**Hand-over after the visit to the hire and trade-counter group**

They need an adjustable pipe wrench for plumbers who make and break screwed steel pipe on site. The ones they hire out now come back with bent or blunt jaws, and the whole tool is scrapped. They would take 30,000 a year.

**Work**
- It must grip steel pipe from 3/4 in to 2 in, which is 26.9 to 60.3 mm outside diameter.
- Old 2 in joints need up to 250 N m to start. A fitter pulls with up to 800 N, and nothing may stay bent after that on any of these pipes.
- It has to turn the pipe on the pull, let go on the return and bite again without being reset.
- The user sets it with a gloved thumb, in no more than 14 turns from shut to 2 in pipe. The setting must not creep under load.

**Size**
- Shut, it goes into a van drawer 440 mm long inside.
- Pipe runs often leave only 40 mm of free pipe beside a wall or fitting, and the whole tool must work in that width.
- It may weigh 2 kg at most, because it is used overhead.

**Surroundings**
- It works in rain, mud and sand, and lies wet in the van.
- It gets dropped on concrete from about 1.5 m and must not crack.

**Depot and shop**
- The depot wants to renew either worn jaw with a hammer and punch.
- It hangs on 12 mm pegs. The price and barcode need a flat field 30 mm square that can be read while it hangs.

**Cost**
- They will pay a price that leaves us about 14 euros of factory cost, packed. Above that, they stay with their present supplier.

# The design

**What the pull does to the jaws**

I size for 900 N, an eighth above the brief's 800 N. The hand sits 255 mm behind the face that carries the jaw load, and the fixed teeth lie 65 mm ahead of it. On 2 in pipe the arm is 255 + 65 + 30 = 350 mm, so 900 N gives 315 N m and 800 N gives 280 N m. The joint needs 250 N m.

Small pipe loads the jaws hardest, because the same torque acts across a smaller diameter. On 1 in pipe, 900 N × 337 mm / 33.7 mm = 9.0 kN sideways at each jaw. I take the line of force to lean 23° from the shank, which makes 23 kN in all. On 3/4 in pipe the same sum gives 11 kN sideways and 29 kN in all, of which about 26 kN runs along the shank.

**One body, and a hook that floats in it**

The hook must rock: toward the fixed jaw on the pull, away on the return. One way is to put the hook in a separate housing, pinned to the handle. That works, but it adds a second housing, a load-bearing pivot and their drilling. The 14 euro aim decides against it. Instead, housing and handle are one piece, and the hook's shank tips in an oversize tunnel.

A round collar at the nut end of the tunnel cradles the shank and takes the side load. Its bore is 29 mm for a 27 mm shank, offset 0.9 mm to the rear, so nearly all the play lies on the unloaded side. The tunnel widens toward its mouth, where its lips stop the hook after 3° each way.

**A flat shank with thread on two edges**

A round 27 mm screw would have 573 mm² of section. A flat one of 27×11 mm has 297 mm². Over 123 mm of shank the round one adds about 0.27 kg and brings the wrench to 2.00 kg, before the tunnel grows to suit. It would also need a key to stop it turning. The flat shank can't turn in its 13 mm tunnel, and it carries thread only on its narrow edges.

The lead is 5 mm. A 4 mm lead would need 60.3 / 4 = 15 turns, which is over the limit; 5 mm needs 12. The helix angle is atan(5 / (π × 25)) = 3.6°, below the friction angle of oiled steel, so the setting holds. The thread is a coarse 30° trapezoid, 2 mm deep, with play for dirt.

The nut is 34 mm across and stands 3 mm proud of the 28 mm housing on each side, where a gloved thumb finds it. It sits in an open notch between the housing's end face, which takes the load, and two lugs.

The tail reaches 95 mm behind that face, which keeps the whole nut on full thread at 65 mm of opening. A tail 15 mm shorter would leave less than half of the nut on full thread there, and some 10 mm further the hook would come out. Overhead it would land on the fitter. So a 4 mm pin across the tail also meets the nut at about 65 mm, and a punch removes it. The extra length and the pin add about 28 g.

**The wedge and the teeth**

The fixed jaw is tilted 5°, so the gap opens outward. The low end of what grips well is 4°, and with a seat milled at that angle, casting scatter would take about half of the wrenches slightly below it. Jaws that skid at full pull can throw a fitter off a ladder. The extra degree allows the tunnel 0.8 mm of error over the 46 mm from collar to lips. The two rows of teeth lean opposite ways. Pulling the handle rolls the pipe into the narrow end and rocks the hook after it, so more pull gives more grip. The teeth have a 4 mm pitch and are about 1.6 mm deep.

**Two springs to find the middle**

A loose hook would flop to one stop and miss its next bite. A coil spring behind the shank pushes it forward, and a leaf spring's tongue in front pushes it back. The coil is 1.1 mm wire, compressed about 2.5 mm at 9 N/mm, which gives 23 N at 23 mm from the collar. The tongue gives an estimated 10 N at 45 mm. These moments roughly balance near mid-rock. The leaf also wraps round to the rear as a pad, so the coil never rubs on the thread.

**A casting for the body**

Grey iron is cheap but may crack when dropped. Cast aluminium saves mass that the brief doesn't ask for, and the small step behind the fixed jaw takes about 10 kN on 36 mm², or 280 MPa, too much for it. A steel forging would need the long, narrow tunnel machined. Ductile iron, sand cast round a core, gives the tunnel, collar and spring pocket in one pour.

The grip is an I-beam with a 4 mm web. At 127 mm from the hand, 114 N m on a section modulus of about 1,300 mm³ gives 88 MPa, well under the iron's yield. The outline is drafted from a parting on the middle plane. Only the jaw's seat and step, its slot and the pin hole are machined. Powder coat of 80 µm keeps out rust, with the pin hole plugged.

**Jaws that can be renewed**

Teeth cut into the casting would be cheaper, but would wear out the whole body. Both jaws are therefore separate drop forgings in 42CrMo4.

The hook is hardened right through to 50 HRC. Its throat has an 8 mm radius, and I estimate 1,320 MPa there on 3/4 in pipe at 900 N, against a yield of about 1,450 MPa. Hardening the teeth alone would leave the throat too soft. After forging, its thread is cut, throat and teeth are milled, the hole for the stop pin is drilled, and its flats are ground after hardening.

The fixed jaw mainly sees compression, so its body is toughened and its teeth are induction hardened. It beds on a flat seat against a 2 mm step. A 6 mm pin through its lug only keeps it from falling out; the lug's hole is 6.5 mm, so that the pin carries no bite load.

**Small parts**

The nut is turned from C45 bar, threaded, knurled, toughened and blackened. The leaf is punched and bent from 0.8 mm spring strip in a progressive die. The coil is wound with closed ends. The pins are bought slotted spring pins to ISO 8752, 6×22 mm for the fixed jaw and 4×30 mm for the stop. A wrapped PET label leaves a flat flag beside the grip for the barcode.

**Order of assembly**

1. Seat the fixed jaw in the body and press in the pin.
2. Pass the coil through the tunnel's mouth into its pocket and hold it back with a blade.
3. Slide in the leaf until its strap drops into its recess.
4. Hold the nut in its notch, push the shank through, and turn the nut to draw it in.
5. Press the stop pin into the shank's tail.
6. Oil it, try the grip on a bar, and wrap on the label.

**Check against the brief**

- Pipe range: met for opening, at 65 mm. Grip on each size is to be tested.
- 250 N m on 2 in pipe: met for the lever, with 280 N m at 800 N.
- No lasting bend at 800 N: to be tested. The hook's throat and the step behind the fixed jaw are the critical places.
- Letting go and biting again: to be tested with the 5° seat.
- Turns: met, 12. Thumb effort in gloves is to be tested.
- Setting under load: the helix angle says it holds; to be tested.
- Drawer: met, 396 mm shut.
- Width: met, 34 mm over the nut.
- Mass: met as drawn, 1.73 kg. The heavier throat and larger tunnel must fit in the 0.27 kg left.
- Weather, dirt and the 1.5 m drop: to be tested.
- Renewing jaws: met. The pins drive out, and the hook unscrews.
- Peg: met, with a hole 14 mm wide before coating.
- Barcode: met, with a flag about 40×38 mm.
- Cost: not costed. Quotes for 30,000 a year, with packing, must be summed against the 14 euros before release. The single body, the pivot-free hook, the few machined faces and the bought pins serve it.

**What I accept, and what stays open**

- Casting scatter also makes some wedges steeper than 5°, so grip and letting go must be tested on those too.
- The nut has about 2.8 mm of end play, which the thumb feels as lost motion.

- A solid 21.3 mm bar, below the range, may yield the throat at full pull. There is no allowance for a tube slipped over the handle. A hook this hard could snap there and throw the fitter, so strength against that is missed. The throat needs a heavier section, worked out from the trade's proof load for this length of wrench, and the threaded shank, nut and body must be checked at that load too; tunnel and mass grow with it.
- The 2 mm step may bed in on the smallest pipes. The brief allows no lasting bend there, so this stays open: before release the step must be made deeper, or an iron grade named whose yield carries its 280 MPa.
- The leaf's strap is highly stressed at the front stop, an estimated 1,030 to 1,100 MPa, so it needs a cycling test.
- The springs go in one after the other, which costs assembly time.

The model that follows still has the present throat. That holds up its release, because it can hurt the fitter.

design.py (build123d, millimetres) builds the pieces and their assembly, and ends with product, the parts list, where each made piece names the folder of its shop programs. Its other words: bodies: what moves as one, the first standing still; joins: how the copies of a body hold; joints: a tree, each at 0 in the pose drawn; after: joints that move first; flexible: thin and springy; stops: copies that meet at the end of a range; couples: gears, screws, belts and cables; springs: their two ends; order: each copy with the way it comes from, and how far; show: about six seconds of the product at work; stands: false if it is held, hung or bolted down; slack: loose by nature, but captive; bends: pressed aside as the other moves; in_place: wound, tied or threaded where it sits; yearly: how many are made in a year; spec: the ratings, loads, sizes and flows of such a product.

FILE: design.py
from bisect import bisect
from math import cos, pi, radians, sin, tan

from build123d import *


# Handle: x = 0 is the face that the nut bears on under load, y = 0 the middle of the grip, z = 0 the parting.
# Its two edges, in rows of x, y, half thickness and edge radius.
GRIP = [(128, 13, 7.5, 2.5), (205, 11.5, 6.5, 2), (291, 15, 8.5, 2)]
JAW_EDGE = [(-59, 22.5, 11, 2), (-22, 17, 11, 3.5), (20, 14, 10, 3), (88, 13, 8.5, 2.5), *GRIP]
HOUSING = [(-59, 48, 12.5, 8), (-48, 59, 12.5, 8), (-36, 65.5, 12.5, 8), (-22, 68.5, 12.5, 8), (-12, 67.5, 12.5, 8)]
NUT_RIB = [(-5, 64, 14, 8), (3, 57, 14, 7)]
NUT_EARS = [(18, 34, 14, 3), (27, 37.5, 13.5, 2.5), (33, 32.5, 13, 2.5), (45, 20.5, 11.5, 2.5)]
HOOK_EDGE = [*HOUSING, *NUT_RIB, *NUT_EARS, (57, 17, 10.5, 2.5), (88, 15, 8.5, 2.5), *GRIP]
EDGE_SLOPE, CAST_DRAFT, CAST_R = tan(radians(8)), 2, 1.2
WEB, RECESS_X, RECESS_W, RECESS_FLARE = 4, (-12, 205, 286), (10, 16), 5.5
HANG_X, HANG_L, HANG_W = 278, 30, 14
NOTCH_L, NOTCH_Y = 20, 18
SEAT_D, SEAT_DEPTH = 38, 0.7  # the nut's flat seat in the drafted wall of the notch
MOUTH = Location((-55.5, 17.5), -9)
AXIS_Y, PIVOT_X, ROCK = 37.5, -3, 3  # the shank's axis, where it rocks, and how far each way
TUNNEL_H, TUNNEL_X, EAR_RAMP = 13, (-80, 55), (4, 2)
COLLAR_D, COLLAR_Y, COLLAR_X = 29, 0.9, (-13, -7)  # the round collar at the tunnel's nut end
LIP_X, LEAF_ROOM, PAD_ROOM = (-49, -38), 1.2, 18.5  # the rooms for leaf and pad, behind the mouth's lips
COIL_X, POCKET_D, POCKET_Y = -26, 9, 25.5

# Heel jaw: its origin is the corner between the seat and the step.
WEDGE = 5
HEEL = Location((-53.5, 17.5), WEDGE)
HEEL_L, HEEL_W, HEEL_H = 38, 20, 11.5
PIN_D, PIN_L, PIN_WALL, PIN_AT = 6, 22, 1.2, (7.5, -25.5)  # ISO 8752, as fitted
SLOT_W, LUG_W, LUG_L, LUG_ROOT = 8, 7, 31, 0.5
SLOT_R, LUG_R, SLOT_AT = 25, 23.5, (-9, -24.5)  # round floor of the slot
LUG_HOLE = 6.5  # clear of the pin, so that the jaw beds on its seat and step
TOOTH_PITCH, TOOTH_LAND, TOOTH_ROOT, TOOTH_LEAN = 4, 0.4, 0.5, 40
HEEL_TEETH, HOOK_TEETH = 9, 8
HEEL_ROW = Location((-HEEL_H, TOOTH_LAND / 2 - HEEL_L))

# Hook jaw and leaf spring: their origin is on the shank's axis, at x = 0. Nut and coil are placed from there.
FORGE_DRAFT, FLAT_STOCK, OPENING = 7, 0.4, 65
JAW_X, JAW_TIP, JAW_W, BACK_X, BACK_R = -65, -59, 21, -90, 25
FLAT_W, FLAT_END, FLARE, THROAT_R = 11, (-68.5, -12), 13, 8
HOOK_ROW = Location((JAW_X, (HEEL * HEEL_ROW).position.Y + HOOK_TEETH * TOOTH_PITCH - AXIS_Y), 180)
NECK_W, NECK_T, THROAT_Y = 26.5, 10.5, -13.5
SHANK_X, SHANK_W, SHANK_T = (-28, 74), 29.5, 11  # front end
PANEL_W, PANEL_DEPTH = 13, 2
THREAD_D, THREAD_DEPTH, LEAD, THREAD_TIP, THREAD_ANGLE = 27, 2, 5, 2, 30  # stub trapezoidal
TURN_X, THREAD_X = -35, -6  # start of the turned edges and of the thread
THREAD = Plane((0, 0, 0), x_dir=(0, 0, -1), z_dir=(1, 0, 0))  # the thread runs out over a flat side, without a relief
TAIL_X, TAIL_R = 95, 17.5
NUT_D, NUT_L, NUT_X, NUT_PLAY = 34, 17.5, 9.7, 0.3
NUT_BORE = THREAD_D - 2 * THREAD_DEPTH + 2 * NUT_PLAY
STOP_D, STOP_L, STOP_WALL = 4, 30, 0.8  # ISO 8752, as fitted
STOP_AT = (OPENING + NUT_X + (NUT_L + STOP_D) / 2, 5.5)  # meets the nut at full opening, and passes over the ears
GROOVE_R, GROOVE_W, GROOVE_DEPTH, BORE_CHAMFER, RIM_CHAMFER = 3, 4, 0.8, 0.7, 0.5
KNURL_STARTS, KNURL_PITCH, KNURL_DEPTH, KNURL_ROOT, KNURL_ANGLE = 40, 2.5, 0.3, 0.4, 110
STRIP, STRIP_R, GUIDE_Y = 0.8, 3.2, THREAD_D / 2 + 0.05
PLATE_W, STRAP_X, STRAP_ROOT, PAD_X = 8, (-23, -14), 3, (-31, -13)
PAD_FLARES, PAD_ANGLE = (4.8, 3.2), 35  # lead-ins; the one toward the mouth rises by the thread's depth
TONGUE_X, TONGUE_L, TONGUE_TIP, TONGUE_ANGLE = STRAP_X[0] - STRAP_ROOT, 22, 4, 7
COIL_D, COIL_WIRE, COIL_L = 8, 1.1, POCKET_Y - GUIDE_Y - STRIP

LABEL_X, LABEL_T, LABEL_R, LABEL_GLUE = (92, 132), 0.2, 3, 0.03
FLAG_Y = 53


def edge_at(rows, x):
    """An edge's y, half thickness and radius at x, on curves that pass through its rows without overshoot."""
    rates = [[(v - u) / (b[0] - a[0]) for u, v in zip(a[1:], b[1:])] for a, b in zip(rows, rows[1:])]
    inner = [[2 * p * q / (p + q) if p * q > 0 else 0 for p, q in zip(a, b)] for a, b in zip(rates, rates[1:])]
    slopes = [rates[0], *inner, [0, 0, 0]]
    k = min(bisect([row[0] for row in rows], x), len(rows) - 1) - 1
    step = rows[k + 1][0] - rows[k][0]
    t = (x - rows[k][0]) / step
    return [(1 - t) ** 2 * ((1 + 2 * t) * a + t * step * p) + t * t * ((3 - 2 * t) * b + (t - 1) * step * q)
            for a, b, p, q in zip(rows[k][1:], rows[k + 1][1:], slopes[k], slopes[k + 1])]


def handle_section(x):
    """The upper half of the handle's section, with drafted and rounded edges."""
    (y0, h0, r0), (y1, h1, r1) = edge_at(JAW_EDGE, x), edge_at(HOOK_EDGE, x)
    with BuildSketch(Plane.YZ.offset(x)) as section:
        with BuildLine():
            near = FilletPolyline((-y0, 0), (h0 * EDGE_SLOPE - y0, h0), (h0 * EDGE_SLOPE - y0 + r0, h0), radius=r0)
            far = FilletPolyline((4, h1), (y1 - h1 * EDGE_SLOPE, h1), (y1, 0), radius=r1)
            Spline(near @ 1, far @ 0, tangents=((1, 0), (1, 0)))
            Line(far @ 1, near @ 0)
        make_face()
    return section.sketch.face()


def recess():
    """The hollow in one side of the I-beam, with a scoop at each end."""
    start, waist, end = RECESS_X
    with BuildPart() as hollow:
        for z, flare, scoops in ((WEB / 2, 0, (2, 0.5)), (14.5, RECESS_FLARE, (11.5, 6))):
            w0, w1 = (w / 2 + flare for w in RECESS_W)
            with BuildSketch(Plane.XY.offset(z)):
                with BuildLine():
                    side = Spline((start, w0), (waist / 2, w0), (waist, w0), (end, w1), tangents=((1, 0), (1, 0)))
                    mirror(side, Plane.XZ)
                    EllipticalCenterArc((start, 0), w0 + scoops[0], w0, start_angle=90, arc_size=180)
                    EllipticalCenterArc((end, 0), w1 + scoops[1], w1, start_angle=-90, arc_size=180)
                make_face()
        loft()
        fillet(hollow.faces().sort_by(Axis.Z)[0].edges(), 3)
    return hollow.part


def handle_casting():
    tail_x, tail_r, tail_h, tail_edge = GRIP[-1]
    with BuildPart() as casting:
        loft([handle_section(x) for x in (*range(JAW_EDGE[0][0], 61, 3), *range(61, tail_x + 1, 10))])
        with BuildSketch(Plane.YZ.offset(tail_x)):  # round tail
            with BuildLine():
                FilletPolyline((0, tail_h), (tail_r - tail_h * EDGE_SLOPE, tail_h), (tail_r, 0), radius=tail_edge)
                Polyline((tail_r, 0), (0, 0), (0, tail_h))
            make_face()
        revolve(axis=Axis((tail_x, 0, 0), (0, 0, -1)), revolution_arc=180)
        add(recess(), mode=Mode.SUBTRACT)
        fillet([e for e in casting.edges(Select.NEW) if e.center().Z > WEB], CAST_R)
        with BuildSketch():  # notch for the nut, and the face of the mouth
            with Locations((SEAT_DEPTH, NOTCH_Y)):
                RectangleRounded(NOTCH_L - SEAT_DEPTH, 60, 2, align=Align.MIN)
            with Locations(MOUTH):
                Rectangle(20, 110, align=(Align.MAX, Align.CENTER))
        extrude(amount=15, taper=-CAST_DRAFT, mode=Mode.SUBTRACT)
        fillet([e for e in casting.edges(Select.NEW) if e.center().Z > 1], CAST_R)
        with BuildSketch():  # hanging hole
            with Locations((HANG_X, 0)):
                SlotOverall(HANG_L, HANG_W)
        extrude(amount=15, taper=-CAST_DRAFT, mode=Mode.SUBTRACT)
        mirror(about=Plane.XY)
    return casting.part


def swing(x):
    """How far the shank's edge gets from the tunnel's axis at x, when the hook has rocked to a stop."""
    return GUIDE_Y + (PIVOT_X - x) * tan(radians(ROCK))


def collar():
    """The crowned collar in the tunnel: its front cradles the thread's crests and takes the hook's side load."""
    r, (foot, crown) = COLLAR_D / 2, COLLAR_X
    with BuildPart() as ring:
        with BuildSketch():
            with BuildLine():
                bore = ThreePointArc((crown, r + 0.3), (PIVOT_X, r), (2 * PIVOT_X - crown, r + 0.3))
                Polyline(bore @ 1, ((bore @ 1).X, r + 6), (foot, r + 6), bore @ 0)
            make_face()
        revolve(axis=Axis.X)
    return Pos(0, COLLAR_Y) * ring.part


def ear_ramps(floor):
    """The core is thicker in the notch, and leaves a ramp on each ear that leads the drooping tail in."""
    with BuildPart() as ramps:
        with BuildSketch():
            with Locations((2, floor)):
                Rectangle(NOTCH_L + EAR_RAMP[0] - 2, PAD_ROOM - floor, align=Align.MIN)
        extrude(amount=TUNNEL_H / 2 + EAR_RAMP[1], taper=CAST_DRAFT)
        top = ramps.faces().sort_by(Axis.Z)[-1]
        chamfer(top.edges().sort_by(Axis.X)[-1], *EAR_RAMP, reference=top)
        mirror(about=Plane.XY)
    return ramps.part


def tunnel():
    """The cored room for the shank and its springs; the lips of its mouth stop the rocking hook."""
    (mouth, end), (front, rear), floor = TUNNEL_X, LIP_X, NOTCH_Y - AXIS_Y - 0.5
    with BuildPart() as room:
        with BuildSketch():
            Polygon((mouth, -swing(mouth)), (front - 1, -swing(front - 1)), (front, -swing(front) - LEAF_ROOM),
                    (2, -swing(2) - LEAF_ROOM), (2, floor), (end, floor), (end, PAD_ROOM),
                    (rear, PAD_ROOM), (rear - 2, swing(rear - 2)), (mouth, swing(mouth)), align=None)
        extrude(amount=TUNNEL_H / 2, both=True, taper=CAST_DRAFT)
        fillet(room.faces().filter_by(Plane.XY).edges(), CAST_R)
        add(collar(), mode=Mode.SUBTRACT)
        with BuildSketch():  # recess for the strap
            with Locations((sum(STRAP_X) / 2, 0)):
                RectangleRounded(STRAP_X[1] - STRAP_X[0] + 3, 2 * GUIDE_Y + 6.5, 2.5)
        extrude(amount=-PLATE_W / 2 - STRIP_R - STRIP - 0.5, taper=CAST_DRAFT)
        fillet(room.faces().sort_by(Axis.Z)[0].edges(), CAST_R)
        with BuildSketch(Plane.XZ.offset(-POCKET_Y)):  # pocket for the coil, wider at its mouth
            with Locations((COIL_X, 0)):
                Circle(POCKET_D / 2)
        extrude(amount=POCKET_Y - PAD_ROOM + 1, taper=-8)
        add(ear_ramps(floor))
        with BuildSketch():  # flat seat for the nut
            Polygon((0, 0), (5, 0), (4, SEAT_D / 2), (0, SEAT_D / 2), align=None)
        revolve(axis=Axis.X)
    return Pos(0, AXIS_Y) * room.part


def make_handle():
    with BuildPart() as handle:
        add(handle_casting())
        add(tunnel(), mode=Mode.SUBTRACT)
        with Locations(HEEL):
            Box(20, 50, 30, align=(Align.MAX, Align.MAX, Align.CENTER), mode=Mode.SUBTRACT)  # seat and step
            with Locations(SLOT_AT):
                Cylinder(SLOT_R, SLOT_W, mode=Mode.SUBTRACT)
            with Locations(PIN_AT):
                Hole(PIN_D / 2)
    return handle.part


def tooth_roots(count):
    """The root corners of a row of teeth whose tips lie on x = 0, from a tip at y = 0 toward +y."""
    gap, lean = TOOTH_PITCH - TOOTH_LAND, radians(TOOTH_LEAN)
    return [(gap * sin(lean) * cos(lean), TOOTH_LAND / 2 + gap * cos(lean) ** 2 + k * TOOTH_PITCH) for k in range(count)]


def tooth_gaps(count):
    """Square gaps that lean, so that each tooth has its steep flank toward -y."""
    with BuildSketch() as gaps:
        with Locations(*[Location(root, -TOOTH_LEAN) for root in tooth_roots(count)]):
            RectangleRounded(6, 6, TOOTH_ROOT, align=Align.MAX)
    return gaps.sketch


def make_heel_jaw():
    with BuildPart() as heel:
        with BuildSketch():  # lug
            with Locations(SLOT_AT):
                Circle(LUG_R)
        extrude(amount=LUG_W / 2, both=True, taper=FORGE_DRAFT)
        with Locations((0, -HEEL_L)):
            Box(LUG_R, LUG_L, HEEL_W, align=(Align.MIN, Align.MIN, Align.CENTER), mode=Mode.INTERSECT)
        with BuildSketch():  # toothed block
            Rectangle(HEEL_H, HEEL_L, align=Align.MAX)
            add(HEEL_ROW * tooth_gaps(HEEL_TEETH), mode=Mode.SUBTRACT)
        extrude(amount=HEEL_W / 2, both=True)
        fillet(heel.edges().filter_by(Axis.Y).filter_by_position(Axis.Z, -LUG_W, LUG_W), LUG_ROOT)
        with Locations(PIN_AT):
            Hole(LUG_HOLE / 2)
    return heel.part


def hook_crown():
    """The ridge beside the hook's teeth, which flares down to the thickness of the neck."""
    top, foot = (FLAT_W / 2 - 1.5, JAW_W / 2 + 1.5), (FLAT_W / 2 + FLARE, NECK_T / 2)
    with BuildPart() as crown:
        with BuildSketch(Plane.XZ):
            with BuildLine():
                Polyline(top, (0, top[1]), (0, 0), (70, 0), (70, foot[1]), foot)
                TangentArc(foot, top, tangent=(-1, 0))
            make_face()
            fillet(vertices().group_by(Axis.Y)[-1].sort_by(Axis.X)[-1], 3)
        revolve(axis=Axis.Z, revolution_arc=180)
        extrude(crown.faces().filter_by(Plane.XZ), amount=60, dir=(0, -1, 0))
    return Pos(*FLAT_END) * crown.part


def hook_forging():
    """The hook jaw as forged and coined, with stock to cut on teeth and thread, and to grind on the flats."""
    neck, face, heel = NECK_W / 2, JAW_X + 2.5, (JAW_X - FLAT_W - 1, JAW_TIP)
    shank_middle, shank_end = (sum(SHANK_X) / 2, 0), (SHANK_X[1], 0)
    with BuildPart() as forging:
        with BuildSketch():  # head and neck
            with BuildLine():
                back = Line((SHANK_X[0], neck), (BACK_X + BACK_R, neck))
                bend = JernArc(back @ 1, back % 1, BACK_R, 90)
                TangentArc(bend @ 1, heel, tangent=bend % 1)
                Polyline(heel, (face, JAW_TIP), (face, -neck), (SHANK_X[0], -neck), back @ 0)
            make_face()
            fillet(vertices().sort_by_distance((face, -neck))[0], THROAT_R + 1)
            fillet(vertices().group_by(Axis.Y)[0], 4)
        extrude(amount=JAW_W / 2 + 2, taper=FORGE_DRAFT)
        add(hook_crown(), mode=Mode.INTERSECT)
        fillet([e for e in forging.edges(Select.NEW) if e.center().X < SHANK_X[0] - 2], 2)
        split(bisect_by=Plane.XY.offset(JAW_W / 2 + FLAT_STOCK), keep=Keep.BOTTOM)
        with BuildSketch():  # shank
            with Locations((TAIL_X - TAIL_R, 0)):
                Circle(TAIL_R)
            Rectangle(2 * TAIL_X, SHANK_W, mode=Mode.INTERSECT)
            SlotCenterPoint(shank_middle, shank_end, SHANK_W)
            fillet(vertices().filter_by_position(Axis.X, SHANK_X[1] + 1, TAIL_X - 1), 3)
        extrude(amount=SHANK_T / 2 + FLAT_STOCK, taper=FORGE_DRAFT)
        with BuildSketch(Plane.XY.offset(SHANK_T / 2 - PANEL_DEPTH)):  # sunk panel
            SlotCenterPoint(shank_middle, shank_end, PANEL_W)
        extrude(amount=PANEL_DEPTH + FLAT_STOCK, taper=-30, mode=Mode.SUBTRACT)
        fillet(forging.faces(Select.LAST).filter_by(Plane.XY).sort_by(Axis.Z)[0].edges(), 3)
        mirror(about=Plane.XY)
    return forging.part


def thread_turn(tip_r, open_r):
    """One right-hand turn of the thread's groove about Z, which starts on the +x side at z = 0."""
    mouth = THREAD_TIP / 2 + abs(open_r - tip_r) * tan(radians(THREAD_ANGLE / 2))
    with BuildPart() as groove:
        with BuildLine() as path:
            Helix(LEAD, LEAD, tip_r)
        with BuildSketch(Plane.XZ):
            Polygon((tip_r, -THREAD_TIP / 2), (open_r, -mouth), (open_r, mouth), (tip_r, THREAD_TIP / 2), align=None)
        sweep(path=path.line, is_frenet=True)
    return groove.part


def make_hook_jaw():
    crest, root = THREAD_D / 2, THREAD_D / 2 - THREAD_DEPTH
    with BuildPart() as hook:
        add(hook_forging())
        with BuildSketch():  # throat and teeth
            with Locations((JAW_X, THROAT_Y)):
                RectangleRounded(20, 60, THROAT_R, align=(Align.MIN, Align.MAX))
            add(HOOK_ROW * tooth_gaps(HOOK_TEETH))
        extrude(amount=JAW_W, both=True, mode=Mode.SUBTRACT)
        with BuildSketch():  # turned edges
            with Locations((TURN_X, crest)):
                Rectangle(TAIL_X - TURN_X, 3, align=Align.MIN)
        revolve(axis=Axis.X, mode=Mode.SUBTRACT)
        with BuildSketch(Plane.XZ):  # ground flats of the jaw and of the shank
            for x, thickness in ((BACK_X, JAW_W), (SHANK_X[0] - SHANK_W / 2, SHANK_T)):
                with Locations((x, thickness / 2), (x, -thickness / 2 - 2)):
                    Rectangle(TAIL_X - x, 2, align=Align.MIN)
        extrude(amount=-JAW_TIP, both=True, mode=Mode.SUBTRACT)
        with Locations(STOP_AT):
            Hole(STOP_D / 2)
        groove = thread_turn(root, crest + 0.3)
        for x in range(THREAD_X, TAIL_X - 1, LEAD):
            add(THREAD.offset(x) * groove, mode=Mode.SUBTRACT)
    return hook.part


def knurl_column():
    """The diamonds of both bands over one pitch round the nut, cut off at the bands' edges."""
    corners = []
    for depth in (KNURL_DEPTH + 0.1, 0):
        long = (KNURL_PITCH - KNURL_ROOT) / 2 - (KNURL_DEPTH - depth) * tan(radians(KNURL_ANGLE / 2))
        wide = long * pi * (NUT_D - KNURL_DEPTH) / (KNURL_PITCH * KNURL_STARTS)
        corners += [(NUT_D / 2 - depth, y, z) for y, z in ((wide, 0), (0, long), (-wide, 0), (0, -long))]
    rows, stagger = range(round(2 * NUT_L / KNURL_PITCH) + 1), 180 / KNURL_STARTS
    with BuildPart() as column:
        with Locations(*[Location((0, 0, (k * KNURL_PITCH - NUT_L) / 2), (k % 2 + 0.5) * stagger) for k in rows]):
            ConvexPolyhedron(corners, align=None)
        Box(2 * NUT_D, NUT_D, NUT_L - 2 * RIM_CHAMFER, mode=Mode.INTERSECT)
        Box(2 * NUT_D, NUT_D, GROOVE_W, mode=Mode.SUBTRACT)
    return column.part


def make_nut():
    """A threaded ring about z with two diamond-knurled bands and a round groove between them."""
    with BuildPart() as ring:
        with BuildSketch(Plane.XZ):
            with Locations((NUT_BORE / 2, 0)):
                Rectangle((NUT_D - NUT_BORE) / 2 - KNURL_DEPTH, NUT_L, align=(Align.MIN, Align.CENTER))
            chamfer(vertices().group_by(Axis.X)[0], BORE_CHAMFER)
            chamfer(vertices().group_by(Axis.X)[-1], RIM_CHAMFER - KNURL_DEPTH)
            with Locations((NUT_D / 2 - GROOVE_DEPTH + GROOVE_R, 0)):
                Circle(GROOVE_R, mode=Mode.SUBTRACT)
        revolve(axis=Axis.Z)
        groove = thread_turn(THREAD_D / 2 + NUT_PLAY, NUT_BORE / 2 - 0.3)
        for x in range(THREAD_X - LEAD, NOTCH_L, LEAD):
            add(Pos(0, 0, x + LEAD / 2 - NUT_X) * groove, mode=Mode.SUBTRACT)
    return ring.part + PolarLocations(0, KNURL_STARTS) * knurl_column()


def spring_pin(diameter, length, wall):
    """A slotted spring pin about z, with its slot toward +x."""
    with BuildPart() as pin:
        Cylinder(diameter / 2, length)
        chamfer(pin.edges().filter_by(GeomType.CIRCLE), 1.2, 0.4, reference=pin.faces().filter_by(GeomType.CYLINDER)[0])
        Hole(diameter / 2 - wall)
        Box(diameter, 1, length, align=(Align.MIN, Align.CENTER, Align.CENTER), mode=Mode.SUBTRACT)
    return pin.part


def make_heel_pin():
    return spring_pin(PIN_D, PIN_L, PIN_WALL)


def make_stop_pin():
    return spring_pin(STOP_D, STOP_L, STOP_WALL)


def make_leaf_spring():
    """A plate on the shank's front edge with a tapered tongue, and a strap round to a flared pad for the coil."""
    y, r, half = GUIDE_Y + STRIP / 2, STRIP_R + STRIP / 2, PLATE_W / 2
    with BuildPart() as leaf:
        with BuildSketch():  # plate and tongue
            with BuildLine():
                plate = Line((STRAP_X[1], -y), (TONGUE_X, -y))
                root = JernArc(plate @ 1, plate % 1, r, TONGUE_ANGLE)
                PolarLine(root @ 1, TONGUE_L - root.length, direction=root % 1)
            trace(line_width=STRIP)
        extrude(amount=half, both=True)
        with BuildSketch(Plane.XZ):  # taper of the tongue
            Polygon((TONGUE_X - 1, half), (TONGUE_X - TONGUE_L, half), (TONGUE_X - TONGUE_L, TONGUE_TIP / 2), align=None)
            mirror(about=Plane.XZ)
        extrude(amount=2 * y, mode=Mode.SUBTRACT)
        with BuildSketch(Plane.YZ.offset(TONGUE_X)):  # strap
            with BuildLine():
                FilletPolyline((-y, 0), (-y, -half - r), (y, -half - r), (y, 0), radius=r)
            trace(line_width=STRIP)
        extrude(amount=STRAP_X[1] - TONGUE_X)
        with BuildSketch(Plane.XZ):  # its edge runs into plate and pad with round roots
            with Locations((STRAP_X[0], -half)):
                RectangleRounded(PLATE_W, PLATE_W, STRAP_ROOT, align=Align.MAX)
        extrude(amount=2 * y, both=True, mode=Mode.SUBTRACT)
        with BuildSketch():  # pad
            with BuildLine():
                Line((PAD_X[0], y), (PAD_X[1], y))
                for x, length, way in zip(PAD_X, PAD_FLARES, (-1, 1)):
                    flare = JernArc((x, y), (way, 0), r, way * PAD_ANGLE)
                    PolarLine(flare @ 1, length - flare.length, direction=flare % 1)
            trace(line_width=STRIP)
        extrude(amount=half, both=True)
    return leaf.part

def make_coil_spring():
    with BuildPart() as coil:
        with BuildSketch():
            Circle(COIL_D / 2)
            Circle(COIL_D / 2 - COIL_WIRE, mode=Mode.SUBTRACT)
        extrude(amount=COIL_L)
    return coil.part


def label_corners(x, gap):
    """The label's way round the handle at x, gap away from it: (y, z) from the hook's side over the top to the flag."""
    (y0, h, _), (y1, _, _) = edge_at(JAW_EDGE, x), edge_at(HOOK_EDGE, x)
    y0, y1, h = y0 + gap, y1 + gap, h + gap
    return [(y1, -5), (y1, h), (-y0, h), (-y0, -h), (FLAG_Y, -h)]


def make_label():
    with BuildPart() as label:
        for x in LABEL_X:
            with BuildSketch(Plane.YZ.offset(x)):
                with BuildLine():
                    inner = FilletPolyline(label_corners(x, LABEL_GLUE), radius=LABEL_R)
                    outer = FilletPolyline(label_corners(x, LABEL_GLUE + LABEL_T), radius=LABEL_R + LABEL_T)
                    Line(inner @ 0, outer @ 0)
                    Line(inner @ 1, outer @ 1)
                make_face()
        loft(ruled=True)
    return label.part


MID = NUT_D / 2
PAD_Y = AXIS_Y + GUIDE_Y + STRIP

if __name__ == "__main__":
    body, shank = Location((0, 0, MID)), Location((0, AXIS_Y, MID))
    assembly = Compound(children=[
        body * make_handle(),  # Handle-1
        body * HEEL * make_heel_jaw(),  # Heel jaw-1
        body * HEEL * Location(PIN_AT) * make_heel_pin(),  # Heel pin-1
        shank * make_hook_jaw(),  # Hook jaw-1
        shank * Location(STOP_AT) * make_stop_pin(),  # Stop pin-1
        shank * THREAD.offset(NUT_X).location * make_nut(),  # Nut-1
        shank * make_leaf_spring(),  # Leaf spring-1
        Location((COIL_X, PAD_Y, MID), (-90, 0, 0)) * make_coil_spring(),  # Coil spring-1
        body * make_label(),  # Label-1
    ])

product = {
    "name": "Pipe wrench, 450 mm",
    "yearly": 30000,
    "pieces": {
        "Handle": {"folder": "handle", "material": "ductile iron", "finish": "#c8322d paint"},
        "Hook jaw": {"folder": "hook_jaw", "material": "alloy steel 42CrMo4", "finish": "blackened steel"},
        "Heel jaw": {"folder": "heel_jaw", "material": "alloy steel 42CrMo4", "finish": "steel"},
        "Nut": {"folder": "nut", "material": "steel C45", "finish": "blackened steel"},
        "Heel pin": {"bought": "ISO8752 6x22 slotted spring pin", "material": "spring steel", "finish": "blackened steel",
                     "grams": 3},
        "Stop pin": {"bought": "ISO8752 4x30 slotted spring pin", "material": "spring steel", "finish": "blackened steel",
                     "grams": 2},
        "Leaf spring": {"folder": "leaf_spring", "material": "spring steel", "finish": "blackened steel", "flexible": True},
        "Coil spring": {"folder": "coil_spring", "material": "spring steel", "finish": "blackened steel"},
        "Label": {"folder": "label", "material": "PET", "finish": "#e8961e plastic", "flexible": True},
    },
    "bodies": {"frame": ["Handle-1"], "guide": ["Leaf spring-1"], "nut": ["Nut-1"], "hook": ["Hook jaw-1", "Stop pin-1"]},
    # The heel pin is 6.4 to 6.7 when free, the stop pin 4.4 to 4.6; each holds by its own spring in its drilled hole
    "joins": [["Heel pin-1", "Handle-1", "press"], ["Stop pin-1", "Hook jaw-1", "press"], ["Label-1", "Handle-1", "glue"]],
    "joints": [
        # The hook has no pivot pin: captive by its nut, it floats between its springs and tips in the tunnel's
        # collar, at any opening from 10 mm up
        {"name": "rock", "type": "hinge", "on": "frame", "moves": "guide", "at": [PIVOT_X, AXIS_Y, MID], "axis": [0, 0, 1],
         "range": [-ROCK, ROCK], "after": {"nut": 2160}, "slack": True},
        {"name": "nut", "type": "hinge", "on": "guide", "moves": "nut", "at": [NUT_X, AXIS_Y, MID], "axis": [1, 0, 0],
         "range": [0, 360 * OPENING / LEAD]},

        {"name": "opening", "type": "slide", "on": "guide", "moves": "hook", "at": [0, AXIS_Y, MID], "axis": [-1, 0, 0],
         "range": [0, OPENING]},
    ],
    "couples": [{"follows": "opening", "drive": "nut", "ratio": LEAD / 360, "between": ["Hook jaw-1", "Nut-1"]}],
    "stops": [
        {"joint": "opening", "at": 0, "between": ["Hook jaw-1", "Heel jaw-1"]},
        {"joint": "opening", "at": OPENING, "between": ["Stop pin-1", "Nut-1"]},
        {"joint": "rock", "at": -ROCK, "between": ["Hook jaw-1", "Handle-1"]},
        {"joint": "rock", "at": ROCK, "between": ["Hook jaw-1", "Handle-1"]},
    ],
    "bends": [["Leaf spring-1", "Handle-1"]],
    "springs": [{"copy": "Coil spring-1", "from": ["guide", [COIL_X, PAD_Y, MID]],
                 "to": ["frame", [COIL_X, PAD_Y + COIL_L, MID]]}],
    "order": [
        {"put": ["Handle-1"]},
        {"put": ["Heel jaw-1"], "from": [-1, -0.1, 0], "travel": 25},
        {"put": ["Heel pin-1"], "from": [0, 0, 1], "travel": 30},
        {"put": ["Coil spring-1"], "path": [[0, -16, 0], [-60, 0, 0]]},
        {"put": ["Leaf spring-1"], "path": [[0, -1.2, 2], [-60, 0, 0]]},  # a blade holds the coil back meanwhile
        {"put": ["Nut-1"], "from": [0, 1, 0], "travel": 45},
        {"put": ["Hook jaw-1"], "from": [-1, 0, 0], "travel": 160},  # the nut is turned to draw it in
        {"put": ["Stop pin-1"], "from": [0, 0, 1], "travel": 35},
        {"put": ["Label-1"], "in_place": "wound"},
    ],
    "show": [
        {"move": {"nut": 2880}, "seconds": 2.5},
        {"move": {"rock": -ROCK}, "seconds": 0.5},
        {"move": {"rock": ROCK}, "seconds": 0.5},
        {"move": {"rock": 0}, "seconds": 0.5},
        {"move": {"nut": 0}, "seconds": 2},
    ],
    "stands": False,  # a hand tool
    "spec": {
        "size": [396, 90, 34],
        "grams": 1730,
        "work": [{"drive": "nut", "by": "finger", "out": "opening", "travel": OPENING}],
        # 900 N on the grip, 350 mm from the pipe, and what a 1 inch pipe then puts on the jaws
        "loads": [{"on": "Handle-1", "newtons": 900, "way": [0, -1, 0], "at": [255, 0, MID]},
                  {"on": "Hook jaw-1", "newtons": 23000, "way": [-0.92, -0.39, 0], "at": [JAW_X, -3, MID]},
                  {"on": "Heel jaw-1", "newtons": 23000, "way": [0.91, 0.42, 0], "at": [JAW_X + 1.8, -3, MID]}],
    },
}
